**Kick-off: pneumatic two-jaw parallel gripper, size 64**

Robot integrators and builders of small handling machines order grippers from our catalogue and expect to bolt them on the same day. They need one for round parts 45 to 54 mm across, picked from nests 30 mm deep, where only the top 2.5 mm of each part stands free. We plan 1,500 a year.

**Performance**
- Stroke 6 mm per jaw, both jaws moving together.
- 150 N per jaw at mid-stroke and 6 bar, measured 20 mm from the finger mounting face.
- Payload 1 kg, held by friction (assume 0.1).
- If the air fails, the part must not fall.
- Filtered air, 4 to 6.5 bar, from the customer's valve. It must open fully at 4 bar.
- Five million cycles with no guide replaced.
- Indoor use, IP40.

**Interfaces**
- Robot adapter: four M5 screws on 42 x 27 mm and two 4 mm dowels 42 mm apart, the 42 mm along the jaw travel. Between the screw rows the adapter has an open slot 36 mm wide and 20 mm deep, running front to back.
- 6 mm air tube, leaving to either side.
- The customer's own 8 mm inductive switches (7.8 to 8.0 mm actual, range 1.5 mm). They must tell a held part from jaws shut on nothing, or report "open".

**Limits**
- 90 mm wide with the jaws open, 60 mm deep with air fittings, 100 mm high with fingers.
- 450 g with fingers.

**Money and means**
- Works cost 170 euros, for a list price near 450.
- We are a precision machining shop. Tooling money for this product is 10,000 euros in all. One fitter assembles each unit at a bench, with no hand-matching of pieces.

# The design

**What the grip asks of the cylinder**

I start from the 150 N. Any mechanism that turns one piston stroke into two jaw strokes loses some force, and so do the guides, because the finger load hangs below them and tips the jaws. With a friction of 0.1 I expect about 70 percent to arrive, so I need 150 / 0.7 = 214 N per jaw, or about 428 N in all.

Air need not supply all of it. The part must stay gripped when the air fails, and a check valve alone only delays a leak, so I want a spring that closes the jaws. The spring then also helps the grip. Its ceiling comes from the other end of the brief: at 4 bar the air must still open the jaws against it.

I try a 28 mm bore with a 10 mm rod. Closing area is 616 - 79 = 537 mm², which gives 322 N at 6 bar. A spring of 100 N closed and 150 N open adds about 126 N at mid-stroke, and I allow 22 N for seal drag: 322 + 126 - 22 = 426 N. A 25 mm bore would give only 247 N of air and about 123 N per jaw. Opening uses the full bore, 246 N at 4 bar, against 150 N of spring and the drag. That leaves about 74 N to move the wedge and jaws.

The second load case is a part that sits off centre, so that one finger meets it first and takes everything. At 6.5 bar with the jaws open that is about 310 N at one fingertip. I size the pieces for it.

**One wedge for two jaws**

Two opposed pistons lying along the jaw travel would fit the width, but they need racks and a pinion to keep the jaws together, and a second piston seal. That is more cutting and more fitting than the price likes. Bell cranks are simpler. With 10 mm arms swinging 3 mm either way, though, the arm's end moves 0.46 mm across the travel, so it must run in a slot on a line of contact. Five million cycles make me want faces.

So I choose a wedge on the piston rod, with two slanted wings in slanted T-slots in the jaws. Moving toward the fingers, the wings push the jaws apart; moving back, they hook behind lips and pull them shut. At 45 degrees the piston needs the same 6 mm as the jaws, and 0.2 mm more for play and tolerances. A wing 30 degrees from the axis would multiply force, but the piston would need 10.4 mm, and the same spring would rise to 187 N open. After seal drag that leaves 37 N of the 246 N in place of 74 N, so at 4 bar the jaws would open with less force, not more.

The wings are 2.94 mm thick in 3 mm slots. At the open end, where least face is engaged, a wing bears on about 37 mm². With one finger taking all, 618 N gives 17 MPa. Wedge and jaws are case-hardened 16MnCr5, ground. The jaws run directly in a hard-anodised T-slot in the housing, with 0.06 mm of play before coating. Bought rails would run more freely, but the price rules them out.

**Where the spring goes**

The spring must push the piston away from the fingers, so it stands under it, and it is 26.7 mm long when closed. A flat piston on top of it would run 40.5 to 52 mm above the underside, beyond the mounting shoulders at 37 mm, so the cylinder would have to continue in a second piece. I make the piston a hat instead. Its brim runs low in the housing and carries the seal; its crown rises into a cap and holds the spring, which surrounds the rod. The cap is 34.6 mm wide and stands 18 mm above the shoulders, inside the adapter's slot.

The spring has 2.2 mm wire, 19.5 mm outside, and 5.5 active coils, about 8.4 N/mm. A boss on the cylinder floor reaches up inside it, centres it and lengthens the rod guide. Below the rod seal the land is 9.2 mm long. If one finger takes the whole grip at mid-stroke and 6 bar, the rod sees about 350 N sideways: 350 / (9.2 x 10) = 3.8 MPa. At 6.5 bar with the jaws open it is 390 N and 4.2 MPa. These are means. The slanted force, friction included, crosses the rod's axis inside that land at both ends of travel, but with the jaws open it does so near the lower end, so the pressure there peaks well above the mean. That is a point to watch in the life test. The brim is 27.7 mm across, so the rod guides the piston and only the seal touches the bore.

**Air without hoses on top**

Fittings on the cap would foul the adapter, so both M5 ports sit on the front, 28.5 mm apart, with bought swivel elbows. The right one feeds a riser into the cap and a slanted hole to the room above the piston. The left one feeds a gallery along the cylinder floor. Small O-rings seal the joints. Two sleeves locate the cap, both at the front: a cap turned round stands 2.8 mm proud, and the fitter sees it.

**Fingers and switches**

With the jaws closed the gripping faces stand 43.5 mm apart, and open 55.7 mm, after play. That straddles the 45 to 54 mm range with about 0.8 mm to spare a side. The gripping step is 3 mm high, enough for the 2.5 mm of part that stands free. Above it the finger stands 1 mm further in, so these fingers cannot hold a tall part lower down its side. The fingers are 7075, with a leg that leans outward from the inner screw to the grip. The outer screw ends up above the leg, so it goes in from the side and a driver reaches it through a 3.5 mm hole.

Each jaw carries a small steel dog on an M2 screw. It can be shifted 7 mm, so its set point covers the whole stroke. The customer's switch sits in a two-part clamp on the housing's end and stops on two lugs 0.5 mm above the dog. Both dogs leave us set at 0.5 mm of opening; 12.5 turns move one to 5.5 mm, where it reports "open".

**Making and fitting it**

At 1,500 a year the larger metal pieces come from bar on our own machines, with no casting tools. Cylinder and rod guide are bored in one chucking, which keeps them in line without matching. The clamp halves are the exception: four per gripper is 6,000 a year, enough to pay for a mould, and they spend the tooling money.

The rod seal goes in first. A small sheet shutter is glued into each jaw, and the dog follows. Both jaws then slide into the guide and stand 12 mm out. The wedge goes in from the finger side, rod first, and draws them inward. Spring and piston follow from above, and a press holds the piston down while its screw is tightened. Then come sleeves, seals and cap, the cover sheet under the guide, clamps, elbows and fingers. Service runs the same way back.

**Where it stands against the brief**

- **Stroke:** met by calculation. The play between wing and slot takes 0.08 mm, so a piston that moved just 6 mm would leave each jaw 0.1 mm short. The brim is therefore 5.3 mm thick and lets the piston move 6.2 mm between cap and cylinder floor. That gives 6.2 - 0.08 = 6.12 mm per jaw and leaves 0.12 mm for coating and tolerances.
- **Grip:** about 150 N at mid-stroke by calculation (426 x 0.7 / 2), with nothing to spare for the check valve's loss. To be tested; if it falls short, the bore must grow. The spring weakens toward closed, so expect about 141 N there.
- **Payload:** met by calculation. The worst case is 4 bar with the jaws near closed: about 95 N per fingertip gives 2 x 0.1 x 95 = 19 N, against 9.8 N at rest. That leaves about 9 m/s² for lifting, which the manual must state.
- **Air failure:** missed for 1 kg. Near closed the spring alone, with seal drag down to about 10 N without air, leaves about 29 N per fingertip, which holds 0.6 kg at rest, or 0.3 kg with a margin of two. Holding 1 kg with that margin would take some 310 N of spring, which 4 bar cannot open. For heavier parts the air must be trapped, and because a falling part can hurt someone, we pack a double check valve with every gripper, with a bleed for service. It goes into the two tubes close to the elbows, and the manual calls for it above 0.3 kg. Any pressure it costs comes off the grip and the opening: each 0.1 bar takes about 2 N of the 150 N per jaw, and 6 N of the 74 N left for opening at 4 bar. So we choose one with a small loss and test both with it in place. It only delays the fall of a 1 kg part, so the miss stands and stays open: the rod needs a lock, or those who set the brief must agree to a timed hold, which I have yet to ask. How long it keeps 1 kg held as the air leaks away has to be tested before release and stated in the manual, because the part must be set down within that time. The valve adds to the works cost.
- **Opening at 4 bar:** met by calculation: 246 - 150 - 22 leaves 74 N to move the empty jaws.
- **Five million cycles:** not shown. Wear of the jaw guides and the rod's land is to be tested, and the land lengthened if its lower end wears. The closing spring's wire sees about 490 to 730 MPa, still to be checked for fatigue.
- **IP40:** met by calculation. The cover sheet closes the middle of the guide, but beside each dog's nose there is a 2.1 mm gap that a 1 mm wire would enter. So a shutter of 0.5 mm steel sheet stands just inward of each dog. It is 8.2 mm wide in the housing's 9 mm channel, which leaves (9 - 8.2) / 2 = 0.4 mm a side, and 0.4 mm above. The shutter stays inside also with the jaws open, when the nose as delivered stands outside the housing. A rib cut from the jaw itself would stand where the cutter for the slanted slot runs out. The shutter's foot is glued to the end of the dog's pocket, and the dog's screw runs through it, so it cannot get lost if the glue lets go. The cylinder itself is sealed.
- **Size:** met. 80 mm wide open, over the dog screws, of 90; 53.5 mm deep of 60; 90 mm high of 100.
- **Mass:** about 380 g, an estimate that meets the limit of 450 g.
- **Nest depth:** met if the nest's opening is more than 74 mm long, which the customer has to tell us. The fingers' feet are 31 mm above the tips, but the outer screw heads hang to 28.2 mm, and with the jaws open they stand 0.2 mm further out than the tips.
- **Adapter and tube:** the adapter is met, with a cap of 34.6 x 18 mm in the 36 x 20 mm slot. The tube is met with one to each side. Both cannot run straight out to the same side, because the far one would meet the near elbow. Whether the brief wants that too is open; if so, the ports must be staggered in height.
- **Switches:** to be tested. A 45 mm part stops the jaws only 0.3 mm beyond the delivered set point; if a switch needs more, that setting must change.
- **Works cost and tooling:** not costed. The cylinder and guide cut straight into the housing, the single piston and the bar stock serve them. Before release we need a costing against 170 euros, check valve included, and a mould price against 10,000.

design.py (build123d, millimetres) builds the pieces and their assembly, and ends with product, the parts list, where each made piece names the folder of its shop programs. Its other words: bodies: what moves as one, the first standing still; joins: how the copies of a body hold; joints: a tree, each at 0 in the pose drawn; holds_by: the pair that keeps a setting, or hand, or load; stops: copies that meet at the end of a range; loops: pins that close a linkage; followers: pushed along until they touch; springs: their two ends; order: each copy with the way it comes from, and how far; show: about six seconds of the product at work; stands: false if it is held, hung or bolted down; mounted: what a wall, door or bench holds; along: threaded on before the wire is fixed; part_of: the larger machine; yearly: how many are made in a year; spec: the ratings, loads, sizes and flows of such a product; drives: what moves each axis; tools: tool points with their payload. Part 1 of 2:

FILE: design.py
"""Pneumatic two-jaw parallel gripper, size 64, with a wedge-hook drive and a closing spring."""

import math

from build123d import *


# X is the jaw travel and Z the piston axis. A name in _X, _Y or _Z counts from the middle of the housing's underside, jaws closed.
STROKE = 6.2  # of the piston; the play between wing and slot leaves each jaw 6.12
REACH = 35  # from the housing's underside to the fingertips
EDGE = 0.3  # edge breaks and lead-ins
PLAY = 0.06  # across a ground sliding fit; the hard coat takes 0.025 of it
CLEAR = 0.3  # between milled faces that pass each other
DRILL_POINT = 140
PITCH = {2: 0.4, 2.5: 0.45, 3: 0.5, 4: 0.7, 5: 0.8}  # ISO metric coarse

# Housing
BODY_L, BODY_W, BODY_H = 52, 36, 37
GUIDE_L, GUIDE_END_W, LEDGE_Z, STEP_L = 63, 30, 10, 56
STEP_Z = 16
BEVEL, END_BEVEL = 5, 1  # round the underside
CHANNEL_L, SEAT_Z = 35, 31.5  # the cap sits between the shoulders
NECK_W, BAR_W, LIP_Z, ROOF_Z = 14, 20, 6, 13  # T-slot
POCKET_L, POCKET_W, POCKET_R, POCKET_Z = 35, 12.6, 3.4, 15.5  # room for the wedge above the slot
DOG_ROOM_X, DOG_ROOM_W, DOG_ROOM_Z = 14.5, 9, 17.4  # room for the noses of the trip dogs and for the shutters
BORE_D, FLOOR_Z, ROD_D = 28, 20, 10  # cylinder and rod guide, both H7
BOSS_D, BOSS_Z = 14.5, 28  # centres the spring and gives the rod a land 9.2 long: 3.8 MPa when one finger takes the whole force
SEAL_LEAD = 0.7  # length of the 30 degree lead-in that the piston seal passes
SEAL_RISE = SEAL_LEAD * math.tan(math.radians(30))
ROD_GROOVE_D, ROD_GROOVE_W, ROD_SEAL_Z = 12.5, 2, BOSS_Z - 2
MOUNT_X, MOUNT_Y, MOUNT_THREAD = 21, 13.5, 10  # robot side: 4 x M5 on 42 x 27
DOWEL_D, DOWEL_DEPTH = 4, 8  # robot side: 2 x 4 H7, 42 apart, for ISO 8734 dowels
DOWEL_DRILL_D, DOWEL_DRILL_DEPTH = DOWEL_D - 0.2, DOWEL_DEPTH + 1
HEAD_BORE_D, MOUNT_BORE_DEPTH = 8, 4.7  # counterbores for ISO 4762 M4 mounting screws
SIDE_HOLE_D, SIDE_HOLE_Z, SIDE_BORE_DEPTH = 4.5, 20.5, 8  # side mounting
SIDE_SEAT = 2  # depth of its two 6 H7 seats for centring sleeves, in the back
LABEL_L, LABEL_H, LABEL_T, LABEL_Z = 20, 5.3, 0.25, 24.4
RECESS_DEPTH, RECESS_GAP = 0.3, 0.3

# Air: the right port opens the jaws and the left one closes them
PORT_X, PORT_Z, PORT_THREAD, PORT_DEPTH = 14.25, 26.5, 6, 7.5  # M5 ports
RISER_Y = 12  # upright passages, in line with the ports
AIR_D, LINK_D = 2, 1.8
GALLERY_DEPTH, GALLERY_THREAD = 29.5, 4  # drilled from the back along the floor and plugged M3: joins both closing risers to the bore
GUTTER_W, GUTTER_DEPTH, GUTTER_R = 3, 0.6, (9, 12.3)  # lets air under the piston at its stop
PURGE_Z, PURGE_THREAD = 10.5, 6.5  # M5 purge and grease holes
RING_SEAT_D, RING_SEAT_DEPTH = 5.5, 0.8  # face seals: O-rings 3.5 x 1, squeezed 20% by the cap
CAP_SLEEVE_D, CAP_SLEEVE_BORE, CAP_SLEEVE_L, CAP_SLEEVE_SUNK = 3, 1.8, 5, 2.2
SLEEVE_PLAY, SLEEVE_END_PLAY = 0.02, 0.2

# Spring cap
CAP_L, CAP_H = 34.6, 23.5
CAP_SCREW_X, CAP_SCREW_Y, CAP_HOLE_D, CAP_THREAD = 9, 15.25, 3.2, 7.3
FLUTE_W, FLANGE_H = 6.2, BODY_H - SEAT_Z
CAVITY_D, CAVITY_H = 25.5, 21
CAP_SEAT = CAP_SLEEVE_L - CAP_SLEEVE_SUNK + SLEEVE_END_PLAY
CAP_GROOVE_D, CAP_GROOVE_W, CAP_GROOVE_DEPTH = 31, 1.5, 0.75  # for the O-ring 29 x 1
CAP_PORT_THREAD, PLUG_SUNK = 5.5, 1.2  # plugged M3 ports on top
CROSS_H = 10  # where the 45 degree holes from the cavity meet the opening risers
SIGN_CORNERS, SIGN_R = [(-12.8, -6.3), (12.8, -6.3), (0, 16.5)], 0.8  # engraved warning triangle
PANEL_L, PANEL_W, PANEL_Y = 11.5, 7.8, -0.7  # the frame inside it
SIGN_DEPTH = 0.2

# Piston: a hat whose brim runs in the housing and whose crown holds the spring
PISTON_D, PISTON_H, BRIM_H = BORE_D - CLEAR, 26, SEAT_Z - FLOOR_Z - STROKE  # the rod guides it, and only its seal touches the bore
HAT_D, HAT_BORE, HAT_DEPTH = 23.5, 21, 20.5
SOCKET_D, SOCKET_L, SPRING_SEAT_D = 12.5, 6, 20.5  # a socket inside the spring takes the rod's end in 10 H7, over 5.2 of its ground length
PISTON_GROOVE_D, PISTON_GROOVE_W, PISTON_LAND = 25, 2.2, 1.7  # for the X-ring AS568-021, squeezed 16%
PILOT_DEPTH, PISTON_HOLE_D, PISTON_SINK_D = 1, 5.5, 11.2
SCREW_SEAL_D = 7.5  # seat of the O-ring 5.5 x 1 that shuts the screw hole, squeezed 20% by the rod's end
PISTON_Z = FLOOR_Z + STROKE
X_RING_CORD, X_RING_LOBE = 1.78, 0.4
SPRING_WIRE, SPRING_D, SPRING_COILS, SPRING_FREE = 2.2, 19.5, 5.5, 38.5  # 100 N closed, 150 N open; the ends are ground flat
SPRING_L = STROKE + HAT_DEPTH

# Wedge hook: each 45 degree face is named by the x at which it would cross z = 0
SLANT = math.sqrt(2)
WING_T, HOOK_T, WEDGE_GROOVE_W = 3, 3.9, 4.4
PUSH_X = 3  # the face that opens the jaw
PULL_X = PUSH_X - WING_T * SLANT  # the face that closes it
HOOK_X = PULL_X - HOOK_T * SLANT  # the back of the jaw's hook
WING_PUSH_X, WING_PULL_X = PUSH_X - PLAY / 2 * SLANT, PULL_X + PLAY / 2 * SLANT
HUB_X = WING_PULL_X - WEDGE_GROOVE_W * SLANT
WEDGE_W, WEB_W, WEB_R, WING_SLOT_W, WEB_SLOT_W = 10.5, 4, 0.5, 11.1, 5.4
TIP_LEAD, FLANK_LEAD = 0.7, 0.8  # chamfers round a wing's end: at its pushing face and at both flanks
HEEL_LEAD, HEEL_ANGLE, HEEL_R = 1.5, 25, 1  # length, slope and blend of the lead-in on its pulling face
ROD_LEAD, ROD_LEAD_ANGLE = 1.5, 15  # to ISO 3601-2: the rod's end is 9.1 across, and the fitted seal's bore 9.3 at least
RELIEF_W, RELIEF_DEPTH = 1.2, 0.3  # run-out for the grinding wheel at the rod's root
WEDGE_LOW_Z, WEDGE_TOP_Z = STROKE + 0.5, POCKET_Z - 0.5
SHANK_D, ROD_TOP_Z, ROD_THREAD = ROD_D - PLAY, PISTON_Z + HAT_DEPTH + PILOT_DEPTH, 13
ROD_END_D = SHANK_D - 2 * ROD_LEAD * math.tan(math.radians(ROD_LEAD_ANGLE))

# Base jaw
JAW_IN_X, JAW_PAD_X, JAW_OUT_X = 1, 10, 32
JAW_FACE_Z, JAW_STEP_Z, JAW_CHAMFER, NECK_R = -1, CLEAR, 0.5, 0.5
JAW_NECK_Y, JAW_BAR_Y = NECK_W / 2 - CLEAR, (BAR_W - PLAY) / 2  # the ground crossbar guides, the neck runs clear
JAW_LOW_Z, JAW_TOP_Z = LIP_Z + PLAY / 2, ROOF_Z - PLAY / 2
MOUTH_X, MOUTH_Z = 3.8, 2.6  # the slanted slot's mouth is cut back, so that lip and hooks end in lands
JAW_ENTRY = 12  # how far out a jaw stands for its wing to enter; the lead-ins catch it anywhere from 10.5 to 12.9
INNER_SCREW_X, OUTER_SCREW_X, JAW_THREAD = 14, 27, 8.1  # finger side: 2 x M4, 13 apart
SLEEVE_D, SLEEVE_BORE, SLEEVE_L, SLEEVE_SUNK = 6, 4.3, 4, 2.5  # centring sleeves in 6 H7 seats

# Trip dog: a nut on a screw that turns in both ends of a pocket in the jaw; a spring keeps the screw's head seated
# A switch is on once the jaw has opened past the set point, where the nose's outer edge comes within about 1 of its axis.
# Set just short of the grip, a dog tells held work from jaws shut on nothing; set to the end of the stroke, it reports open.
DOG_TRAVEL = 7  # the set point goes from 0.5 before closed to 0.4 beyond open
DOG_L, DOG_W, DOG_H, DOG_CHAMFER, DOG_PLAY = 6, 6.9, 5.8, 1, 0.1
DOG_WALL_X = JAW_OUT_X - 1.5
SHUTTER_T, SHUTTER_W, SHUTTER_FOOT_W, SHUTTER_HOLE_D = 0.5, 8.2, 4.6, 2.5  # fills the dog's channel in the housing to gaps of 0.4
DOG_SLOT_X, DOG_SLOT_W, DOG_SLOT_Z, DOG_SLOT_R = DOG_WALL_X - DOG_L - DOG_TRAVEL - SHUTTER_T, DOG_W + DOG_PLAY, 7, DOG_CHAMFER + DOG_PLAY / 2
DOG_SCREW_L, DOG_HOLE_D = 16, 2.2
DOG_HOLE_DEPTH = DOG_SCREW_L + 0.5
DOG_BORE_D, DOG_BORE_DEPTH = 4.3, 4  # for the spring
NOSE_W, NOSE_Z = 4.8, 17
DOG_GAP = 1  # from the pocket's outer end: both are delivered at 0.5 of the stroke, and set when the host's switches go in
DOG_X, DOG_Z = DOG_WALL_X - DOG_GAP - DOG_L / 2, (DOG_SLOT_Z + ROOF_Z) / 2
DOG_SPRING_WIRE, DOG_SPRING_D, DOG_SPRING_COILS, DOG_SPRING_FREE = 0.35, 4, 7, 13.5  # 1.1 to 4.3 N
DOG_SPRING_L = DOG_GAP + DOG_BORE_DEPTH

# Cover sheet
COVER_L, COVER_W, COVER_T, COVER_R = 19, BODY_W - 2 * BEVEL, 1.5, 1
COVER_SCREW_X, COVER_SCREW_Y, COVER_HOLE_D, COVER_SINK_D, COVER_THREAD = 5.5, 9.25, 2.4, 4.48, 4.1

# Sensor clamp: two screws draw a yoke onto an M8 inductive switch (IEC 60947-5-2) that lies in a saddle
CLAMP_W, SADDLE_T, YOKE_T, CLAMP_R, SENSOR_D, CLAMP_SLIT = 20, 5, 6, 0.8, 8, 0.3
PINCH = 0.3  # the shut bore is so much under size, and still squeezes a switch of 7.8
CLAMP_H, CLAMP_Z, DRAFT = 19, 27, 1
# A flush switch of 1.5 range is pushed down onto two lugs: its face is then 0.5 over the nose and 4.5 over the jaw
LUG_L, LUG_T, LUG_H, LUG_R, LUG_GAP = 4.5, 1.2, 4, 0.5, NOSE_W + 0.8
CLAMP_SCREW_Y, CLAMP_HOLE_D, CLAMP_BORE_D, CLAMP_FLOOR, CLAMP_THREAD = 6.5, 2.8, 4.8, 2.4, 5.3
CORE_L, CORE_W, CORE_WALL, CORE_R, CORE_PITCH = 3.5, 4.8, 1.7, 0.9, (13.5, 11.6)
SENSOR_X = BODY_L / 2 + SADDLE_T

# Finger: heights count from its tip
FINGER_W, FINGER_H = 14.5, REACH + JAW_FACE_Z
ROOT_IN_X, ROOT_OUT_X, GRIP_X, TIP_OUT_X = 9, 20.7, 21.7, 30.3
GRIP_H, ANKLE_H, KNEE_H, LEAN, TIP_R = 3, 6, 23, 0.5, 1.5
FOOT_W, FOOT_T, FOOT_R = 9, 3, 1.5
FINGER_RELIEF = 1  # clears the cover sheet
FINGER_HOLE_D, FINGER_BORE_D, FINGER_SCREW_L = 4.5, 7.5, 10
KEY_HOLE_D = 3.5  # through the leg, for a straight driver to the outer screw
FINGER_SEAT = SLEEVE_L - SLEEVE_SUNK + SLEEVE_END_PLAY

# Swivel elbow, M5 to 6 mm tube; it comes with a seal under its stud, inner seals and a grip ring
STUD_L, STUD_BASE_D, STUD_BASE_H, STUD_HEX, STUD_H = 4, 9, 4, 8, 7
STEM_D, STEM_H, ORIFICE_D, TUBE_D, TUBE_STOP = 5, 9, 2.5, 6, 4.5
ELBOW_H, DOME_D, BARREL_D, BARREL_END_D = 11, 8.6, 12.8, 12.3
CONE_FROM, CONE_TO, TAPER_FROM, BARREL_END = 2.4, 5.5, 13, 15.3
GUIDE_RING_D, GUIDE_RING_END, COLLAR_D, COLLAR_FROM, COLLAR_END = 11.8, 16.9, 13, 17.7, 19.6
GUIDE_SEAT_D, GUIDE_SEAT_FROM, GUIDE_RING_FROM, COLLAR_STEM_D = 10, 9.5, 12, 8

# Screw heads by thread: diameter, height, key, depth of the socket
CAP_HEAD = {2: (3.8, 2, 1.5, 1.1), 2.5: (4.5, 2.5, 2, 1.4), 3: (5.5, 3, 2.5, 1.6)}  # ISO 4762
LOW_HEAD = {4: (7, 2.8, 2.5, 2.3)}  # DIN 7984
SUNK_HEAD = {2: (COVER_SINK_D, 1.24, 1.3, 0.75), 5: (PISTON_SINK_D, 3.1, 3, 1.9)}  # ISO 10642

UP, DOWN = (Align.CENTER, Align.CENTER, Align.MIN), (Align.CENTER, Align.CENTER, Align.MAX)
SIDES = (1, -1)


def corners(x, y):
    return [(x, y), (-x, y), (-x, -y), (x, -y)]


MOUNT_HOLES = corners(MOUNT_X, MOUNT_Y)
CAP_SCREWS = corners(CAP_SCREW_X, CAP_SCREW_Y)
COVER_SCREWS = corners(COVER_SCREW_X, COVER_SCREW_Y)
FINGER_SCREWS = [(INNER_SCREW_X, 0), (OUTER_SCREW_X, 0)]
DOWEL_HOLES = [(side * MOUNT_X, 0) for side in SIDES]
OPEN_REAR, CLOSE_REAR, CLOSE_FRONT, OPEN_FRONT = corners(PORT_X, RISER_Y)
RISERS, CAP_PORTS = [OPEN_FRONT, CLOSE_REAR, CLOSE_FRONT], [OPEN_REAR, CLOSE_REAR]
SLEEVED = [OPEN_FRONT, CLOSE_FRONT]  # both at the front: a cap that is turned round stands on them, 2.8 proud
RISER_R = math.hypot(PORT_X, RISER_Y)


def toward(riser, radius):
    """The point at that radius on the line from the piston axis to a riser."""
    return riser[0] * radius / RISER_R, riser[1] * radius / RISER_R


# Slanted air holes, each from where the drill starts to where it ends
CROSS_HOLES = [(Vector(*toward(riser, RISER_R - CROSS_H), 0), Vector(*riser, CROSS_H)) for riser in (OPEN_FRONT, OPEN_REAR)]


def on_top(points, z):
    return [Location((x, y, z)) for x, y in points]


def underneath(points, z):
    return [Location((x, y, z), (180, 0, 0)) for x, y in points]


def on_wall(x, z, side=-1):
    """A place on the housing's front (-1) or back (1), looking outward."""
    return Location((x, side * BODY_W / 2, z), (-90 * side, 0, 0))


def on_end(x, y, z):
    """A place that looks outward along X."""
    return Location((x, y, z), (0, math.copysign(90, x), 0))


def core_d(thread):
    return thread - PITCH[thread]


def core_depth(thread, length):
    """How deep a blind thread is drilled."""
    return length + 1.6 * PITCH[thread]


def point_h(d):
    return d / 2 / math.tan(math.radians(DRILL_POINT / 2))


def turned(*outline):
    """A solid of revolution about Z, from (diameter, z) corners."""
    with BuildPart() as solid:
        with BuildSketch(Plane.XZ):
            Polygon(*[(d / 2, z) for d, z in outline], align=None)
        revolve(axis=Axis.Z)
    return solid.part


def drilled(d, depth):
    """Cuts a hole with a drill's point at the current locations."""
    add(turned((0, 0), (d, 0), (d, -depth), (0, -depth - point_h(d))), mode=Mode.SUBTRACT)


def tapped(thread, length, depth=None):
    """Cuts a thread and its core hole at the current locations."""
    drilled(core_d(thread), depth or core_depth(thread, length))
    Cylinder(thread / 2, length, align=DOWN, mode=Mode.SUBTRACT)


def seat(d, depth, lead=EDGE):
    """Cuts a flat-bottomed seat with a lead-in at the current locations."""
    add(turned((0, 0), (d + 2 * lead, 0), (d, -lead), (d, -depth), (0, -depth)), mode=Mode.SUBTRACT)


def slanted_holes(d, holes):
    for start, end in holes:
        with Locations(Plane(start, z_dir=start - end)):
            drilled(d, (end - start).length)


def band(inner, outer, low, high):
    """The (x, z) corners of a strip between two 45 degree faces."""
    return [(inner + low, low), (outer + low, low), (outer + high, high), (inner + high, high)]


def both_sides(half):
    """An outline from its half on the plus side."""
    return half + [(-u, v) for u, v in reversed(half)]


def chamfered(x0, y0, x1, y1, c):
    return [(x0 + c, y0), (x1 - c, y0), (x1, y0 + c), (x1, y1 - c), (x1 - c, y1), (x0 + c, y1), (x0, y1 - c), (x0, y0 + c)]


HOUSING_PLAN = both_sides([(BODY_L / 2, -BODY_W / 2), (GUIDE_L / 2, -GUIDE_END_W / 2), (GUIDE_L / 2, GUIDE_END_W / 2), (BODY_L / 2, BODY_W / 2)])
CAP_PLAN = chamfered(-CAP_L / 2, -BODY_W / 2, CAP_L / 2, BODY_W / 2, EDGE)
HEEL_X, WING_END = WING_PULL_X + WEDGE_TOP_Z, (WING_PUSH_X - WING_PULL_X) / 2  # the wings end square to their faces
WING_TIP_X, WING_TIP_Z = HEEL_X + WING_END - TIP_LEAD, WEDGE_TOP_Z - WING_END
WEDGE_OUTLINE = both_sides([(WING_PUSH_X + WEDGE_LOW_Z, WEDGE_LOW_Z), (WING_TIP_X, WING_TIP_Z - TIP_LEAD), (WING_TIP_X, WING_TIP_Z + TIP_LEAD),
                            (HEEL_X, WEDGE_TOP_Z)])
HEEL_START = Vector(HEEL_X, WEDGE_TOP_Z) - Vector(HEEL_LEAD, 0).rotate(Axis.Z, 45)
HEEL_RAMP = [(point.X, point.Y) for point in (HEEL_START, HEEL_START + Vector(WING_T, 0).rotate(Axis.Z, 45 - HEEL_ANGLE))]
DOG_OUTLINE = both_sides([(DOG_W / 2, -DOG_H / 2), (DOG_W / 2, DOG_H / 2), (NOSE_W / 2, (DOG_H + DOG_W - NOSE_W) / 2), (NOSE_W / 2, NOSE_Z - DOG_Z)])
FINGER_OUTLINE = [(ROOT_OUT_X, 0), (TIP_OUT_X, 0), (TIP_OUT_X, KNEE_H - (TIP_OUT_X - ROOT_OUT_X) / LEAN), (ROOT_OUT_X, KNEE_H),
                  (ROOT_OUT_X, FINGER_H - FOOT_T), (JAW_OUT_X, FINGER_H - FOOT_T), (JAW_OUT_X, FINGER_H), (ROOT_IN_X, FINGER_H),
                  (ROOT_IN_X, ANKLE_H + (ROOT_OUT_X - ROOT_IN_X) / LEAN), (ROOT_OUT_X, ANKLE_H)]


def make_housing():
    with BuildPart() as housing:
        with BuildSketch():
            Polygon(*HOUSING_PLAN, align=None)
        extrude(amount=BODY_H)
        # Stepped ends and the channel for the cap
        with BuildSketch(Plane.XZ):
            Polygon(*both_sides([(GUIDE_L / 2 - END_BEVEL, 0), (GUIDE_L / 2, END_BEVEL), (GUIDE_L / 2, LEDGE_Z), (STEP_L / 2, LEDGE_Z), (STEP_L / 2, STEP_Z),
                                 (BODY_L / 2, STEP_Z), (BODY_L / 2, BODY_H), (CHANNEL_L / 2, BODY_H), (CHANNEL_L / 2, SEAT_Z)]), align=None)
        extrude(amount=BODY_W, both=True, mode=Mode.INTERSECT)
        rims = housing.edges().filter_by(lambda edge: math.isclose(abs(edge.center().Y), BODY_W / 2) and edge.center().Z > STEP_Z)
        chamfer(set(rims + housing.edges().group_by(Axis.Z)[-1]), EDGE)
        # Lower bevels and the T-slot
        with BuildSketch(Plane.YZ):
            Polygon((BODY_W / 2 - BEVEL, 0), (BODY_W / 2, 0), (BODY_W / 2, BEVEL), align=None)
            mirror(about=Plane.YZ)
            Polygon(*both_sides([(NECK_W / 2 + EDGE, 0), (NECK_W / 2, EDGE), (NECK_W / 2, LIP_Z - NECK_R), (NECK_W / 2 + NECK_R, LIP_Z),
                                 (BAR_W / 2, LIP_Z), (BAR_W / 2, ROOF_Z)]), align=None)
        extrude(amount=GUIDE_L, both=True, mode=Mode.SUBTRACT)
        # Room for the wedge and the trip dogs
        with BuildSketch(Plane.XY.offset(ROOF_Z)):
            RectangleRounded(POCKET_L, POCKET_W, POCKET_R)
        extrude(amount=POCKET_Z - ROOF_Z, mode=Mode.SUBTRACT)
        with BuildSketch(Plane.XY.offset(ROOF_Z)):
            with GridLocations(2 * DOG_ROOM_X + POCKET_L, 0, 2, 1):
                RectangleRounded(POCKET_L, DOG_ROOM_W, POCKET_R)
        extrude(amount=DOG_ROOM_Z - ROOF_Z, mode=Mode.SUBTRACT)
        # Cylinder, the boss with the rod guide, and the rod seal's groove
        add(turned((0, SEAT_Z), (BORE_D + 2 * SEAL_RISE, SEAT_Z), (BORE_D, SEAT_Z - SEAL_LEAD), (BORE_D, FLOOR_Z), (BOSS_D, FLOOR_Z),
                   (BOSS_D, BOSS_Z - EDGE), (BOSS_D - 2 * EDGE, BOSS_Z), (ROD_D + 2 * EDGE, BOSS_Z), (ROD_D, BOSS_Z - EDGE),
                   (ROD_D, POCKET_Z + EDGE), (ROD_D + 2 * EDGE, POCKET_Z), (0, POCKET_Z)), mode=Mode.SUBTRACT)
        with Locations((0, 0, ROD_SEAL_Z)):
            Cylinder(ROD_GROOVE_D / 2, ROD_GROOVE_W, mode=Mode.SUBTRACT)
        # Mounting from the robot side, the finger side and the front
        with Locations(on_top(MOUNT_HOLES, BODY_H)):
            tapped(5, MOUNT_THREAD, BODY_H)
        with Locations(on_top(DOWEL_HOLES, BODY_H)):
            drilled(DOWEL_DRILL_D, DOWEL_DRILL_DEPTH)
            seat(DOWEL_D, DOWEL_DEPTH)
        with Locations(underneath(MOUNT_HOLES, 0)):
            Cylinder(HEAD_BORE_D / 2, MOUNT_BORE_DEPTH, align=DOWN, mode=Mode.SUBTRACT)
        with Locations([on_wall(side * MOUNT_X, SIDE_HOLE_Z) for side in SIDES]):
            drilled(SIDE_HOLE_D, BODY_W)
            seat(HEAD_BORE_D, SIDE_BORE_DEPTH)
        with Locations([on_wall(side * MOUNT_X, SIDE_HOLE_Z, 1) for side in SIDES]):
            seat(SLEEVE_D, SIDE_SEAT)
        # Threads for the cap, the cover sheet and the clamps
        with Locations(on_top(CAP_SCREWS, SEAT_Z)):
            tapped(3, CAP_THREAD)
        with Locations(underneath(COVER_SCREWS, 0)):
            tapped(2, COVER_THREAD)
        with Locations([on_end(x, y, CLAMP_Z) for x, y in corners(BODY_L / 2, CLAMP_SCREW_Y)]):
            tapped(2.5, CLAMP_THREAD)
        # Ports
        with Locations([on_wall(side * PORT_X, PORT_Z) for side in SIDES]):
            tapped(5, PORT_THREAD, PORT_DEPTH)
        with Locations([on_wall(0, PURGE_Z, side) for side in SIDES]):
            tapped(5, PURGE_THREAD, BODY_W / 2)
        # Air passages
        with Locations(on_top([OPEN_FRONT], SEAT_Z)):
            drilled(AIR_D, SEAT_Z - PORT_Z)
        with Locations(on_top([CLOSE_FRONT, CLOSE_REAR], SEAT_Z)):
            drilled(AIR_D, SEAT_Z - FLOOR_Z + AIR_D / 2)
        with Locations(on_wall(-PORT_X, FLOOR_Z, 1)):
            tapped(3, GALLERY_THREAD, GALLERY_DEPTH)
        with BuildSketch(Plane.XY.offset(FLOOR_Z)):
            SlotCenterPoint((-sum(GUTTER_R) / 2, 0), (-GUTTER_R[1], 0), GUTTER_W)
        extrude(amount=-GUTTER_DEPTH, mode=Mode.SUBTRACT)
        with Locations(on_top(RISERS, SEAT_Z)):
            Cylinder(RING_SEAT_D / 2, RING_SEAT_DEPTH, align=DOWN, mode=Mode.SUBTRACT)
        with Locations(on_top(SLEEVED, SEAT_Z - RING_SEAT_DEPTH)):
            seat(CAP_SLEEVE_D, CAP_SLEEVE_SUNK - RING_SEAT_DEPTH)
        # Recess for the label
        with BuildSketch(Plane(on_wall(0, LABEL_Z))):
            SlotOverall(LABEL_L + RECESS_GAP, LABEL_H + RECESS_GAP)
        extrude(amount=-RECESS_DEPTH, mode=Mode.SUBTRACT)
    return housing.part


def vee_groove(outline):
    """What a 90 degree engraving point takes out along the rim of a sketch at z = 0."""
    path = outline.wire()
    line = path.edges().filter_by(GeomType.LINE)[0]
    with BuildPart() as groove:
        with BuildSketch(Plane(line @ 0, x_dir=(0, 0, 1), z_dir=line % 0)):
            Polygon((-SIGN_DEPTH, 0), (SIGN_DEPTH, -2 * SIGN_DEPTH), (SIGN_DEPTH, 2 * SIGN_DEPTH), align=None)
        sweep(path=path)
    return groove.part


def make_spring_cap():
    with BuildSketch() as triangle:
        Polygon(*SIGN_CORNERS, align=None)
        fillet(triangle.vertices(), SIGN_R)
    with BuildSketch() as panel:
        with Locations((0, PANEL_Y)):
            RectangleRounded(PANEL_L, PANEL_W, SIGN_R)
    with BuildPart() as cap:
        with BuildSketch():
            Polygon(*CAP_PLAN, align=None)
        extrude(amount=CAP_H)
        # Flutes and holes for the screws
        with BuildSketch(Plane.XY.offset(FLANGE_H)):
            with Locations(corners(CAP_SCREW_X, CAP_SCREW_Y + FLUTE_W / 2)):
                SlotCenterToCenter(FLUTE_W, FLUTE_W, rotation=90)
        extrude(amount=CAP_H, mode=Mode.SUBTRACT)
        mouths = cap.edges(Select.LAST).filter_by(lambda edge: math.isclose(abs(edge.center().Y), BODY_W / 2) and edge.center().Z < CAP_H - EDGE)
        chamfer(mouths, EDGE)
        for end in (0, -1):
            chamfer(cap.edges().group_by(Axis.Z)[end], EDGE)
        with Locations(on_top(CAP_SCREWS, FLANGE_H)):
            drilled(CAP_HOLE_D, FLANGE_H)
        # Cavity and seal groove
        with Locations(underneath([(0, 0)], 0)):
            seat(CAVITY_D, CAVITY_H)
        with BuildSketch():
            Circle(CAP_GROOVE_D / 2)
            Circle(CAP_GROOVE_D / 2 - CAP_GROOVE_W, mode=Mode.SUBTRACT)
        extrude(amount=CAP_GROOVE_DEPTH, mode=Mode.SUBTRACT)
        # Ports, air passages and the seats of the sleeves
        with Locations(on_top(CAP_PORTS, CAP_H)):
            tapped(3, CAP_PORT_THREAD)
        with Locations(on_top([OPEN_REAR], CAP_H)):
            drilled(AIR_D, CAP_H - CROSS_H + AIR_D)
        with Locations(underneath([OPEN_FRONT], 0)):
            drilled(AIR_D, CROSS_H + AIR_D)
        with Locations(underneath([CLOSE_REAR], 0)):
            drilled(AIR_D, CAP_H - CAP_PORT_THREAD)
        slanted_holes(LINK_D, CROSS_HOLES)
        with Locations(underneath(SLEEVED, 0)):
            seat(CAP_SLEEVE_D, CAP_SEAT)
        with Locations((0, 0, CAP_H)):
            add([vee_groove(triangle.sketch), vee_groove(panel.sketch)], mode=Mode.SUBTRACT)
    return cap.part


def make_piston():
    with BuildPart() as piston:
        Cylinder(PISTON_D / 2, BRIM_H, align=UP)
        chamfer(piston.edges().filter_by(GeomType.CIRCLE), EDGE)
        Cylinder(HAT_D / 2, PISTON_H, align=UP)
        chamfer(piston.edges().group_by(Axis.Z)[-1], EDGE)
        with BuildSketch(Plane.XY.offset(PISTON_LAND)):
            Circle(BORE_D / 2)
            Circle(PISTON_GROOVE_D / 2, mode=Mode.SUBTRACT)
        extrude(amount=PISTON_GROOVE_W, mode=Mode.SUBTRACT)
        with Locations(underneath([(0, 0)], 0)):
            seat(HAT_BORE, HAT_DEPTH - SOCKET_L)
        with BuildSketch(Plane.XY.offset(HAT_DEPTH)):
            Circle(SPRING_SEAT_D / 2)
            Circle(SOCKET_D / 2, mode=Mode.SUBTRACT)
        extrude(amount=-SOCKET_L, mode=Mode.SUBTRACT)
        with Locations(underneath([(0, 0)], HAT_DEPTH - SOCKET_L)):
            seat(ROD_D, SOCKET_L + PILOT_DEPTH)
            Cylinder(SCREW_SEAL_D / 2, SOCKET_L + PILOT_DEPTH + RING_SEAT_DEPTH, align=DOWN, mode=Mode.SUBTRACT)
        with Locations((0, 0, PISTON_H)):
            CounterSinkHole(PISTON_HOLE_D / 2, PISTON_SINK_D / 2, counter_sink_angle=90)
    return piston.part


def make_wedge_hook():
    with BuildPart() as rod:
        add(turned((0, WEDGE_TOP_Z), (SHANK_D, WEDGE_TOP_Z), (SHANK_D, ROD_TOP_Z - ROD_LEAD), (ROD_END_D, ROD_TOP_Z), (0, ROD_TOP_Z)))
        with Locations((0, 0, WEDGE_TOP_Z + RELIEF_W / 2)):
            Torus((SHANK_D + RELIEF_W) / 2 - RELIEF_DEPTH, RELIEF_W / 2, mode=Mode.SUBTRACT)
        with Locations((0, 0, ROD_TOP_Z)):
            tapped(5, ROD_THREAD)
    with BuildPart() as wedge:
        with BuildSketch(Plane.XZ):
            Polygon(*WEDGE_OUTLINE, align=None)
        extrude(amount=WEDGE_W / 2, both=True)
        chamfer(wedge.edges().filter_by(Plane.XZ).filter_by_position(Axis.Z, WING_TIP_Z + TIP_LEAD, WEDGE_TOP_Z - EDGE), FLANK_LEAD)
        # Grooves for the jaws' hooks leave a web between the hub and each wing, and flare at the wing's end
        with BuildLine(Plane.XZ) as pulling_face:
            FilletPolyline((WING_PULL_X, 0), *HEEL_RAMP, radius=HEEL_R)
        with BuildSketch(Plane(((HUB_X + WING_PULL_X) / 2, 0, 0), x_dir=(0, 1, 0), z_dir=(1, 0, 1)).offset(WEDGE_GROOVE_W / 2)):
            with GridLocations(WEB_W + WEDGE_W, 0, 2, 1):
                RectangleRounded(WEDGE_W, WEDGE_GROOVE_W, WEB_R)
        grooves = sweep(path=pulling_face.wire(), mode=Mode.SUBTRACT)
        mirror(grooves, about=Plane.YZ, mode=Mode.SUBTRACT)
        add(rod.part)
    return wedge.part


def make_base_jaw():
    with BuildPart() as jaw:
        with BuildSketch(Plane.YZ) as section:
            Polygon(*both_sides([(JAW_NECK_Y, JAW_FACE_Z), (JAW_NECK_Y, JAW_LOW_Z), (JAW_BAR_Y, JAW_LOW_Z), (JAW_BAR_Y, JAW_TOP_Z - JAW_CHAMFER),
                                 (JAW_BAR_Y - JAW_CHAMFER, JAW_TOP_Z)]), align=None)
            fillet(section.vertices().sort_by_distance((0, JAW_LOW_Z, 0))[:2], NECK_R)
        extrude(amount=JAW_OUT_X)
        with BuildSketch():
            Polygon(*chamfered(JAW_IN_X, -JAW_BAR_Y, JAW_OUT_X, JAW_BAR_Y, JAW_CHAMFER), align=None)
        extrude(amount=ROOF_Z, both=True, mode=Mode.INTERSECT)
        # The step that runs over the cover sheet
        with Locations((0, 0, JAW_STEP_Z)):
            Box(2 * JAW_PAD_X, BAR_W, ROOF_Z, align=DOWN, mode=Mode.SUBTRACT)
        # The back of the hook, and the slanted T-slot for the wedge's web and wing
        for inner, outer, width in ((HOOK_X - ROOF_Z, HOOK_X, BAR_W), (HOOK_X, PULL_X, WEB_SLOT_W), (PULL_X, PUSH_X, WING_SLOT_W)):
            with BuildSketch(Plane.XZ):
                Polygon(*band(inner, outer, JAW_FACE_Z, ROOF_Z), align=None)
            extrude(amount=width / 2, both=True, mode=Mode.SUBTRACT)
        with Locations((0, 0, MOUTH_Z)):
            Box(2 * MOUTH_X, BAR_W, ROOF_Z, align=DOWN, mode=Mode.SUBTRACT)
        # Pocket for the trip dog, and the bearings of its screw
        with BuildSketch(Plane.XY.offset(DOG_SLOT_Z)):
            with Locations(((DOG_SLOT_X + DOG_WALL_X) / 2, 0)):
                RectangleRounded(DOG_WALL_X - DOG_SLOT_X, DOG_SLOT_W, DOG_SLOT_R)
        extrude(amount=ROOF_Z, mode=Mode.SUBTRACT)
        with Locations(on_end(JAW_OUT_X, 0, DOG_Z)):
            drilled(DOG_HOLE_D, DOG_HOLE_DEPTH)
            seat(DOG_HOLE_D, JAW_OUT_X - DOG_WALL_X)
        with Locations(underneath(FINGER_SCREWS, JAW_FACE_Z)):
            tapped(4, JAW_THREAD)
            seat(SLEEVE_D, SLEEVE_SUNK)
    return jaw.part


def make_finger():
    with BuildPart() as finger:
        with BuildSketch(Plane.XZ) as side_view:
            Polygon(*FINGER_OUTLINE, align=None)
            fillet(side_view.vertices().filter_by(lambda v: math.isclose(v.X, TIP_OUT_X)), TIP_R)
            fillet(side_view.vertices().sort_by_distance((ROOT_OUT_X, FINGER_H - FOOT_T, 0))[0], FOOT_R)
        extrude(amount=FINGER_W / 2, both=True)
        # Gripping step, relief for the cover sheet, and the flanks of the foot
        Box(2 * GRIP_X, FINGER_W, GRIP_H, align=UP, mode=Mode.SUBTRACT)
        with Locations((0, 0, FINGER_H)):
            Box(2 * JAW_PAD_X, FINGER_W, FINGER_RELIEF, align=DOWN, mode=Mode.SUBTRACT)
        with Locations([(ROOT_OUT_X, side * FOOT_W, KNEE_H) for side in SIDES]):
            Box(JAW_OUT_X, FOOT_W, FINGER_H, align=(Align.MIN, Align.CENTER, Align.MIN), mode=Mode.SUBTRACT)
        with Locations(on_top(FINGER_SCREWS, FINGER_H)):
            drilled(FINGER_HOLE_D, FOOT_T)
            seat(SLEEVE_D, FINGER_SEAT)
        with Locations((INNER_SCREW_X, 0, 0)):
            Cylinder(FINGER_BORE_D / 2, FINGER_H - FOOT_T, align=UP, mode=Mode.SUBTRACT)
        with Locations((OUTER_SCREW_X, 0, 0)):
            Cylinder(KEY_HOLE_D / 2, KNEE_H, align=UP, mode=Mode.SUBTRACT)
    return finger.part


def make_cover_sheet():
    with BuildPart() as cover:
        with BuildSketch():
            RectangleRounded(COVER_L, COVER_W, COVER_R)
        extrude(amount=COVER_T)
        with Locations(on_top(COVER_SCREWS, COVER_T)):
            CounterSinkHole(COVER_HOLE_D / 2, COVER_SINK_D / 2, counter_sink_angle=90)
    return cover.part


def drafted_block(length, width, radius, height):
    with BuildPart() as block:
        with BuildSketch():
            RectangleRounded(length, width, radius)
        extrude(amount=height)
        draft(block.faces().sort_by(Axis.Z)[1:-1], Plane.XY, DRAFT)
        fillet(block.edges().group_by(Axis.Z)[-1], radius / 2)
    return block.part


def clamp_block(thickness, pinch):
    """The split face lies on z = 0 and the switch along Y."""
    with BuildPart() as clamp:
        add(drafted_block(CLAMP_W, CLAMP_H, CLAMP_R, thickness))
        with Locations((0, 0, -pinch)):
            Cylinder(SENSOR_D / 2, 2 * CLAMP_H, rotation=(90, 0, 0), mode=Mode.SUBTRACT)
        with GridLocations(*CORE_PITCH, 2, 2):  # pockets keep the walls even
            add(drafted_block(CORE_L, CORE_W, CORE_R, thickness - CORE_WALL), mode=Mode.SUBTRACT)
        with GridLocations(2 * CLAMP_SCREW_Y, 0, 2, 1):
            Hole(CLAMP_HOLE_D / 2)
    return clamp.part


def make_clamp_saddle():
    with BuildPart() as saddle:
        add(clamp_block(SADDLE_T, 0))
        # The switch stops on the lugs, and the dog's nose passes between them
        with Locations([(side * (LUG_GAP + LUG_L) / 2, -CLAMP_H / 2) for side in SIDES]):
            add(drafted_block(LUG_L, 2 * LUG_T, LUG_R, LUG_H))
        Cylinder(SENSOR_D / 2, CLAMP_H, rotation=(90, 0, 0), mode=Mode.SUBTRACT)
    return saddle.part


def make_clamp_yoke():
    with BuildPart() as yoke:
        add(clamp_block(YOKE_T, PINCH))
        Box(CLAMP_W, 2 * CLAMP_H, CLAMP_SLIT, align=(Align.MIN, Align.CENTER, Align.MIN), mode=Mode.SUBTRACT)
        with Locations([(side * CLAMP_SCREW_Y, 0, CLAMP_FLOOR) for side in SIDES]):
            Cone(CLAMP_BORE_D / 2, CLAMP_BORE_D / 2 + YOKE_T * math.tan(math.radians(DRAFT)), YOKE_T, align=UP, mode=Mode.SUBTRACT)
    return yoke.part


def make_trip_dog():
    with BuildPart() as dog:
        with BuildSketch(Plane.YZ):
            Polygon(*DOG_OUTLINE, align=None)
        extrude(amount=DOG_L / 2, both=True)
        with BuildSketch():
            Polygon(*chamfered(-DOG_L / 2, -DOG_W / 2, DOG_L / 2, DOG_W / 2, DOG_CHAMFER), align=None)
        extrude(amount=NOSE_Z, both=True, mode=Mode.INTERSECT)
        with Locations(on_end(DOG_L / 2, 0, 0)):
            tapped(2, DOG_L)
            Cylinder(DOG_BORE_D / 2, DOG_BORE_DEPTH, align=DOWN, mode=Mode.SUBTRACT)
    return dog.part


def make_shutter():
    """Stands at the inner end of the dog's pocket; the dog's screw runs through it."""
    with BuildPart() as shutter:
        with BuildSketch(Plane.YZ):
            Polygon(*both_sides([(SHUTTER_FOOT_W / 2, DOG_SLOT_Z), (SHUTTER_FOOT_W / 2, ROOF_Z + DOG_PLAY), (SHUTTER_W / 2, ROOF_Z + DOG_PLAY),
                                 (SHUTTER_W / 2, NOSE_Z)]), align=None)
            with Locations((0, DOG_Z)):
                Circle(SHUTTER_HOLE_D / 2, mode=Mode.SUBTRACT)
        extrude(amount=SHUTTER_T)
    return shutter.part


def sleeve(seat_d, bore, length):
    with BuildPart() as bush:
        Cylinder((seat_d - SLEEVE_PLAY) / 2, length, align=UP)
        chamfer(bush.edges().filter_by(GeomType.CIRCLE), EDGE)
        Hole(bore / 2)
    return bush.part


def make_finger_sleeve():
    return sleeve(SLEEVE_D, SLEEVE_BORE, SLEEVE_L)


def make_cap_sleeve():
    """Locates the cap and carries the air across the joint."""
    return sleeve(CAP_SLEEVE_D, CAP_SLEEVE_BORE, CAP_SLEEVE_L)


def coil(d, wire, length):
    with BuildPart() as spring:
        Cylinder(d / 2, length, align=UP)
        Hole(d / 2 - wire)
    return spring.part


def make_closing_spring():
    return coil(SPRING_D, SPRING_WIRE, SPRING_L)


def make_dog_spring():
    return coil(DOG_SPRING_D, DOG_SPRING_WIRE, DOG_SPRING_L)


def make_label():
    with BuildPart() as label:
        with BuildSketch():
            SlotOverall(LABEL_L, LABEL_H)
        extrude(amount=LABEL_T)
    return label.part


# Bought parts


def hexagon(across, z):
    with BuildSketch(Plane.XY.offset(z)) as outline:
        RegularPolygon(across / 2, 6, major_radius=False)
    return outline.sketch


def make_screw(thread, length, heads=CAP_HEAD):
    head_d, head_h, key, socket = heads[thread]
    with BuildPart() as screw:
        Cylinder(head_d / 2, head_h, align=UP)
        Cylinder(thread / 2, length, align=DOWN)
        ends = screw.edges().filter_by(GeomType.CIRCLE).sort_by(Axis.Z)
        chamfer([ends[0], ends[-1]], thread / 10)
        extrude(hexagon(key, head_h), amount=-socket, mode=Mode.SUBTRACT)
    return screw.part


def make_sunk_screw(thread, length):
    head_d, head_h, key, socket = SUNK_HEAD[thread]
    with BuildPart() as screw:
        Cylinder(thread / 2, length, align=DOWN)
        chamfer(screw.edges().sort_by(Axis.Z)[0], thread / 10)
        Cone(thread / 2, head_d / 2, head_h, align=DOWN)
        extrude(hexagon(key, 0), amount=-socket, mode=Mode.SUBTRACT)
    return screw.part


def make_plug(thread, length):
    with BuildPart() as plug:
        Cylinder(thread / 2, length, align=DOWN)
        chamfer(plug.edges().filter_by(GeomType.CIRCLE), thread / 10)
        extrude(hexagon(thread / 2, 0), amount=-0.4 * length, mode=Mode.SUBTRACT)
    return plug.part


def make_o_ring(bore, cord):
    with BuildPart() as ring:
        Torus((bore + cord) / 2, cord / 2)
    return ring.part


def make_piston_seal():
    """Four-lobed ring, stretched onto its groove and drawn unsqueezed."""
    spread = X_RING_CORD - 2 * X_RING_LOBE
    with BuildPart() as ring:
        with BuildSketch(Plane.XZ):
            with Locations(((BORE_D + PISTON_GROOVE_D) / 4, 0)):
                Rectangle(X_RING_CORD - X_RING_LOBE, X_RING_CORD - X_RING_LOBE)
                with GridLocations(spread, spread, 2, 2):
                    Circle(X_RING_LOBE)
        revolve(axis=Axis.Z)
    return ring.part


TUBE_AXIS = Location((0, 0, ELBOW_H), (0, 90, 0))


def make_elbow_stud():
    with BuildPart() as stud:
        extrude(hexagon(STUD_HEX, 0), amount=STUD_H)
        add(turned((0, 0), (STUD_BASE_D, 0), (STUD_BASE_D, STUD_H - 2 * EDGE), (STUD_HEX - EDGE, STUD_H), (0, STUD_H)), mode=Mode.INTERSECT)
        Cylinder(STUD_BASE_D / 2, STUD_BASE_H, align=UP)
        Cylinder(STEM_D / 2, STEM_H, align=UP)
        Cylinder(5 / 2, STUD_L, align=DOWN)
        chamfer(stud.edges().sort_by(Axis.Z)[0], EDGE)
        Hole(ORIFICE_D / 2)
    return stud.part


def make_elbow_body():
    with BuildPart() as body:
        with BuildSketch(Plane.XZ) as dome:
            Rectangle(DOME_D / 2, ELBOW_H + DOME_D / 2, align=(Align.MAX, Align.MIN))
            fillet(dome.vertices().group_by(Axis.Y)[-1].sort_by(Axis.X)[0], DOME_D / 2 - EDGE)
        revolve(axis=Axis.Z)
        with Locations(TUBE_AXIS):
            add(turned((0, 0), (DOME_D - EDGE, 0), (DOME_D - EDGE, CONE_FROM), (BARREL_D, CONE_TO), (BARREL_D, TAPER_FROM),
                       (BARREL_END_D, BARREL_END), (0, BARREL_END)))
            add(turned((0, -STEM_D / 2), (ORIFICE_D + EDGE, -STEM_D / 2), (ORIFICE_D + EDGE, TUBE_STOP), (TUBE_D, TUBE_STOP), (TUBE_D, GUIDE_SEAT_FROM),
                       (GUIDE_SEAT_D, GUIDE_SEAT_FROM), (GUIDE_SEAT_D, BARREL_END), (0, BARREL_END)), mode=Mode.SUBTRACT)
        Cylinder((STUD_BASE_D + EDGE) / 2, STUD_H, align=UP, mode=Mode.SUBTRACT)
        Cylinder(STEM_D / 2, STEM_H, align=UP, mode=Mode.SUBTRACT)
        Cylinder(ORIFICE_D / 2, ELBOW_H, align=UP, mode=Mode.SUBTRACT)
    return body.part


def make_elbow_ring():
    with BuildPart() as ring:
        with Locations(TUBE_AXIS):
            add(turned((COLLAR_STEM_D, GUIDE_RING_FROM), (GUIDE_SEAT_D, GUIDE_RING_FROM), (GUIDE_SEAT_D, BARREL_END), (GUIDE_RING_D, BARREL_END),
                       (GUIDE_RING_D, GUIDE_RING_END), (COLLAR_STEM_D, GUIDE_RING_END)))
        fillet(ring.faces().sort_by(Axis.X)[-1].outer_wire().edges(), 2 * EDGE)
    return ring.part


def make_elbow_collar():
    with BuildPart() as collar:
        with Locations(TUBE_AXIS):
            add(turned((TUBE_D, GUIDE_SEAT_FROM + 1), (COLLAR_STEM_D, GUIDE_SEAT_FROM + 1), (COLLAR_STEM_D + 2 * EDGE, GUIDE_RING_FROM),
                       (COLLAR_STEM_D, GUIDE_RING_FROM), (COLLAR_STEM_D, COLLAR_FROM), (COLLAR_D, COLLAR_FROM),
                       (COLLAR_D, COLLAR_END), (TUBE_D + 2 * EDGE, COLLAR_END), (TUBE_D, COLLAR_END - EDGE)))
        fillet(collar.edges().filter_by(GeomType.CIRCLE).group_by(SortBy.RADIUS)[-1], 2 * EDGE)
    return collar.part

if __name__ == "__main__":
    base = Location((0, 0, REACH))
    jaws = [base, base * Rot(0, 0, 180)]
    elbows = [base * on_wall(PORT_X, PORT_Z), base * on_wall(-PORT_X, PORT_Z) * Rot(0, 0, 180)]
    yokes = [base * Plane((side * SENSOR_X, 0, CLAMP_Z), x_dir=(0, -1, 0), z_dir=(side, 0, 0)).location for side in SIDES]
    saddles = [base * Plane((side * SENSOR_X, 0, CLAMP_Z), x_dir=(0, -side, 0), z_dir=(-side, 0, 0)).location for side in SIDES]
    jaw, finger, dog, dog_spring, shutter = make_base_jaw(), make_finger(), make_trip_dog(), make_dog_spring(), make_shutter()
    saddle, yoke = make_clamp_saddle(), make_clamp_yoke()
    finger_sleeve, cap_sleeve, port_seal = make_finger_sleeve(), make_cap_sleeve(), make_o_ring(3.5, 1)
    cap_screw, clamp_screw, dog_screw = make_screw(3, 12), make_screw(2.5, 12), make_screw(2, DOG_SCREW_L)
    finger_screw, cover_screw = make_screw(4, FINGER_SCREW_L, LOW_HEAD), make_sunk_screw(2, 5)
    port_plug, purge_plug = make_plug(3, 3), make_plug(5, 5)
    stud, elbow_body, elbow_ring, collar = make_elbow_stud(), make_elbow_body(), make_elbow_ring(), make_elbow_collar()
    plugged = [on_wall(-PORT_X, FLOOR_Z, 1)] + on_top(CAP_PORTS, SEAT_Z + CAP_H - PLUG_SUNK)

    assembly = Compound(children=[
        base * make_housing(),  # Housing-1
        base * Location((0, 0, SEAT_Z)) * make_spring_cap(),  # Spring cap-1
        base * Location((0, 0, PISTON_Z)) * make_piston(),  # Piston-1
        base * make_wedge_hook(),  # Wedge hook-1
        base * Location((0, 0, FLOOR_Z)) * make_closing_spring(),  # Closing spring-1
        base * Location((0, 0, PISTON_Z + PISTON_H)) * make_sunk_screw(5, 16),  # Piston screw-1
        base * Location((0, 0, ROD_TOP_Z + RING_SEAT_DEPTH / 2)) * make_o_ring(5.5, 1),  # Screw seal-1
        base * Location((0, 0, PISTON_Z + PISTON_LAND + PISTON_GROOVE_W / 2)) * make_piston_seal(),  # Piston seal-1
        base * Location((0, 0, ROD_SEAL_Z)) * make_o_ring(10, 1.5),  # Rod seal-1
        base * Location((0, 0, SEAT_Z + CAP_GROOVE_DEPTH / 2)) * make_o_ring(29, 1),  # Cap seal-1
        *[base * place * port_seal for place in on_top(RISERS, SEAT_Z - RING_SEAT_DEPTH / 2)],  # Passage seal
        *[base * place * cap_sleeve for place in on_top(SLEEVED, SEAT_Z - CAP_SLEEVE_SUNK)],  # Cap sleeve
        *[base * place * cap_screw for place in on_top(CAP_SCREWS, BODY_H)],  # Cap screw
        *[place * jaw for place in jaws],  # Base jaw
        base * Rot(180, 0, 0) * make_cover_sheet(),  # Cover sheet-1
        *[base * place * cover_screw for place in underneath(COVER_SCREWS, -COVER_T)],  # Cover screw
        *[place * Location((0, 0, -REACH)) * finger for place in jaws],  # Finger
        *[place * hole * finger_sleeve for place in jaws for hole in underneath(FINGER_SCREWS, JAW_FACE_Z + SLEEVE_SUNK)],  # Finger sleeve
        *[place * hole * finger_screw for place in jaws for hole in underneath(FINGER_SCREWS, JAW_FACE_Z - FOOT_T)],  # Finger screw
        *[place * Location((DOG_X, 0, DOG_Z)) * dog for place in jaws],  # Trip dog
        *[place * Location((DOG_SLOT_X, 0, 0)) * shutter for place in jaws],  # Shutter
        *[place * on_end(DOG_WALL_X - DOG_SPRING_L, 0, DOG_Z) * dog_spring for place in jaws],  # Dog spring
        *[place * on_end(JAW_OUT_X, 0, DOG_Z) * dog_screw for place in jaws],  # Dog screw
        *[place * saddle for place in saddles],  # Clamp saddle
        *[place * yoke for place in yokes],  # Clamp yoke
        *[base * on_end(x, y, CLAMP_Z) * clamp_screw for x, y in corners(SENSOR_X + CLAMP_FLOOR, CLAMP_SCREW_Y)],  # Clamp screw
        *[base * place * port_plug for place in plugged],  # Port plug
        *[base * on_wall(0, PURGE_Z, side) * purge_plug for side in SIDES],  # Purge plug
        base * on_wall(0, LABEL_Z) * Location((0, 0, -RECESS_DEPTH)) * make_label(),  # Label-1
        *[place * stud for place in elbows],  # Elbow stud
        *[place * elbow_body for place in elbows],  # Elbow body
        *[place * elbow_ring for place in elbows],  # Elbow ring
        *[place * collar for place in elbows],  # Elbow collar
    ])


def copies(piece, *numbers):
    return [f"{piece}-{n}" for n in numbers]


def jaw_body(n):
    carried = ("Base jaw", "Shutter", "Finger", "Dog spring")
    return [f"{piece}-{n}" for piece in carried] + copies("Finger sleeve", 2 * n - 1, 2 * n) + copies("Finger screw", 2 * n - 1, 2 * n)


def put(names, way, travel, **more):
    return {"put": names, "from": way, "travel": travel, **more}


def fit_jaw(n, hand, way):
    """The shutter is glued in; the dog follows with its spring pressed in and is caught by its screw; then the jaw slides into the guide."""
    jaw, shutter, dog, spring, screw = (copies(piece, n) for piece in JAW_PARTS)
    sprung = {"group": f"{hand} sprung dog", "steps": [{"put": dog}, put(spring, way, 8)]}
    fitted = {"group": f"{hand} fitted jaw", "steps": [{"put": jaw}, put(shutter, ABOVE, 10), sprung, put([f"@{hand} sprung dog"], ABOVE, 10), put(screw, way, 18)]}
    return [fitted, put([f"@{hand} fitted jaw"], way, 35)]


ABOVE, BELOW, RIGHT, LEFT, FRONT, BACK = [0, 0, 1], [0, 0, -1], [1, 0, 0], [-1, 0, 0], [0, -1, 0], [0, 1, 0]
ALUMINIUM, CASE_STEEL, POLYAMIDE = "aluminium 7075-T6", "case-hardening steel 16MnCr5", "PA6-GF30"
ELBOW = "push-in elbow M5, 6 mm tube, swivelling, white, 10 bar"
ELBOW_PARTS = ("Elbow stud", "Elbow body", "Elbow ring", "Elbow collar")
JAW_PARTS = ("Base jaw", "Shutter", "Trip dog", "Dog spring", "Dog screw")
HANDS = [(1, "right", 1), (2, "left", -1)]
GUIDE_Z, TUBE_Y = (LIP_Z + ROOF_Z) / 2, -BODY_W / 2 - ELBOW_H
DOG_RANGE, DOG_FEED = [-DOG_GAP, DOG_TRAVEL - DOG_GAP], PITCH[2] / 360  # inward from its setting; mm a degree of its screw
BAR, MOST_BAR = 6, 6.5
CLOSING_AREA = math.pi / 4 * (BORE_D**2 - ROD_D**2)  # mm2
# At mid-stroke air (322 N) and spring (126 N) pull against 22 N of seal drag, with a friction of 0.1 in wedge and guides
GRIP_FORCE = 150  # newtons a jaw, 20 from its face; 139 at the fingertips, and 38 there with the spring alone
# The payload is rated with air on. At a friction of 0.1 the spring alone keeps 0.6 kg at rest, or 0.3 kg with a margin of 2;
# for heavier work the double check valve that is packed with every gripper traps the air.

# Supply: filtered air at 4 to 6.5 bar from the host's 5/2 valve, which also does the stop. Hoses and 24 V switches belong to the host;
# the gripper ends at its two elbows and its two empty clamps, and has no wire or board of its own.
product = {
    "name": "Pneumatic two-jaw parallel gripper",
    "yearly": 1500,
    "pieces": {
        "Housing": {"folder": "housing", "material": ALUMINIUM, "finish": "#7d7050 anodised aluminium"},
        "Spring cap": {"folder": "spring_cap", "material": ALUMINIUM, "finish": "#5c4e3e anodised aluminium"},
        "Piston": {"folder": "piston", "material": ALUMINIUM, "finish": "#6b6558 anodised aluminium"},
        "Wedge hook": {"folder": "wedge_hook", "material": CASE_STEEL, "finish": "steel"},
        "Base jaw": {"folder": "base_jaw", "material": CASE_STEEL, "finish": "blackened steel"},
        "Finger": {"folder": "finger", "material": ALUMINIUM, "finish": "#1e1e20 anodised aluminium"},
        "Cover sheet": {"folder": "cover_sheet", "material": "steel DC01", "finish": "blackened steel"},
        "Clamp saddle": {"folder": "clamp_saddle", "material": POLYAMIDE, "finish": "#252527 plastic"},
        "Clamp yoke": {"folder": "clamp_yoke", "material": POLYAMIDE, "finish": "#252527 plastic"},
        "Trip dog": {"folder": "trip_dog", "material": "free-cutting steel 11SMnPb30", "finish": "blackened steel"},
        "Shutter": {"folder": "shutter", "material": "steel DC01", "finish": "blackened steel"},
        "Finger sleeve": {"folder": "finger_sleeve", "material": "alloy steel 42CrMo4", "finish": "blackened steel"},
        "Cap sleeve": {"folder": "cap_sleeve", "material": "stainless steel 303", "finish": "stainless steel"},
        "Closing spring": {"folder": "closing_spring", "material": "spring steel", "finish": "steel"},
        "Dog spring": {"folder": "dog_spring", "material": "spring steel", "finish": "steel"},
        "Label": {"folder": "label", "material": "PET", "finish": "#17457f plastic"},
        "Piston seal": {"bought": "X-ring seal 23.52 x 1.78, NBR 70", "material": "rubber NBR", "finish": "black rubber", "grams": 0.3},
        "Screw seal": {"bought": "ORING 5.5x1", "material": "rubber NBR"},
        "Rod seal": {"bought": "ORING 10x1.5", "material": "rubber NBR"},
        "Cap seal": {"bought": "ORING 29x1", "material": "rubber NBR"},
        "Passage seal": {"bought": "ORING 3.5x1", "material": "rubber NBR"},
        "Piston screw": {"bought": "ISO10642 M5x16"},
        "Cap screw": {"bought": "ISO4762 M3x12", "finish": "stainless steel"},
        "Cover screw": {"bought": "ISO10642 M2x5"},
        "Clamp screw": {"bought": "ISO4762 M2.5x12"},  # bought with a locking patch to DIN 267-28
        "Dog screw": {"bought": f"ISO4762 M2x{DOG_SCREW_L}"},  # bought with a locking strip to DIN 267-28, which keeps the setting
        "Finger screw": {"bought": "low head socket screw DIN 7984 M4x10", "material": "steel", "finish": "blackened steel", "grams": 1.7,
                         "threads": [{"male": True, "d": 4, "pitch": PITCH[4], "from": [0, 0, 0], "to": [0, 0, -FINGER_SCREW_L]}]},
        "Port plug": {"bought": "ISO4026 M3x3"},
        "Purge plug": {"bought": "ISO4026 M5x5", "finish": "#596066 steel"},
        "Elbow stud": {"bought": ELBOW, "material": "brass", "finish": "nickel", "grams": 2.8,
                       "threads": [{"male": True, "d": 5, "pitch": PITCH[5], "from": [0, 0, 0], "to": [0, 0, -STUD_L]}]},
        "Elbow body": {"bought": ELBOW, "material": "pbt", "finish": "#e4e6e4 plastic", "grams": 1.9},
        "Elbow ring": {"bought": ELBOW, "material": "brass", "finish": "nickel", "grams": 2},
        "Elbow collar": {"bought": ELBOW, "material": "pom", "finish": "#e0decd plastic", "grams": 0.5},
    },
    "bodies": {
        "housing": ["Housing-1"],
        "piston": ["Piston-1", "Wedge hook-1", "Piston screw-1", "Piston seal-1", "Screw seal-1"],
        "right jaw": jaw_body(1),
        "left jaw": jaw_body(2),
        **{f"{hand} dog": [f"Trip dog-{n}"] for n, hand, _ in HANDS},
        **{f"{hand} dog screw": [f"Dog screw-{n}"] for n, hand, _ in HANDS},
        **{f"{hand} elbow": [f"Elbow body-{n}", f"Elbow ring-{n}"] for n, hand, _ in HANDS},
        **{f"{hand} collar": [f"Elbow collar-{n}"] for n, hand, _ in HANDS},
    },
    "joins": [*[[name, "Housing-1", "glue"] for name in ["Label-1", *copies("Purge plug", 1, 2), "Port plug-1"]],
              *[[name, "Spring cap-1", "glue"] for name in copies("Port plug", 2, 3)], ["Piston screw-1", "Wedge hook-1", "glue"],
              *[[name, f"Base jaw-{n}", "glue"] for n in (1, 2) for name in copies("Finger screw", 2 * n - 1, 2 * n) + copies("Shutter", n)],
              *[[f"Elbow ring-{n}", f"Elbow body-{n}", "press"] for n in (1, 2)]],  # the rings come pressed in and hold by barbs
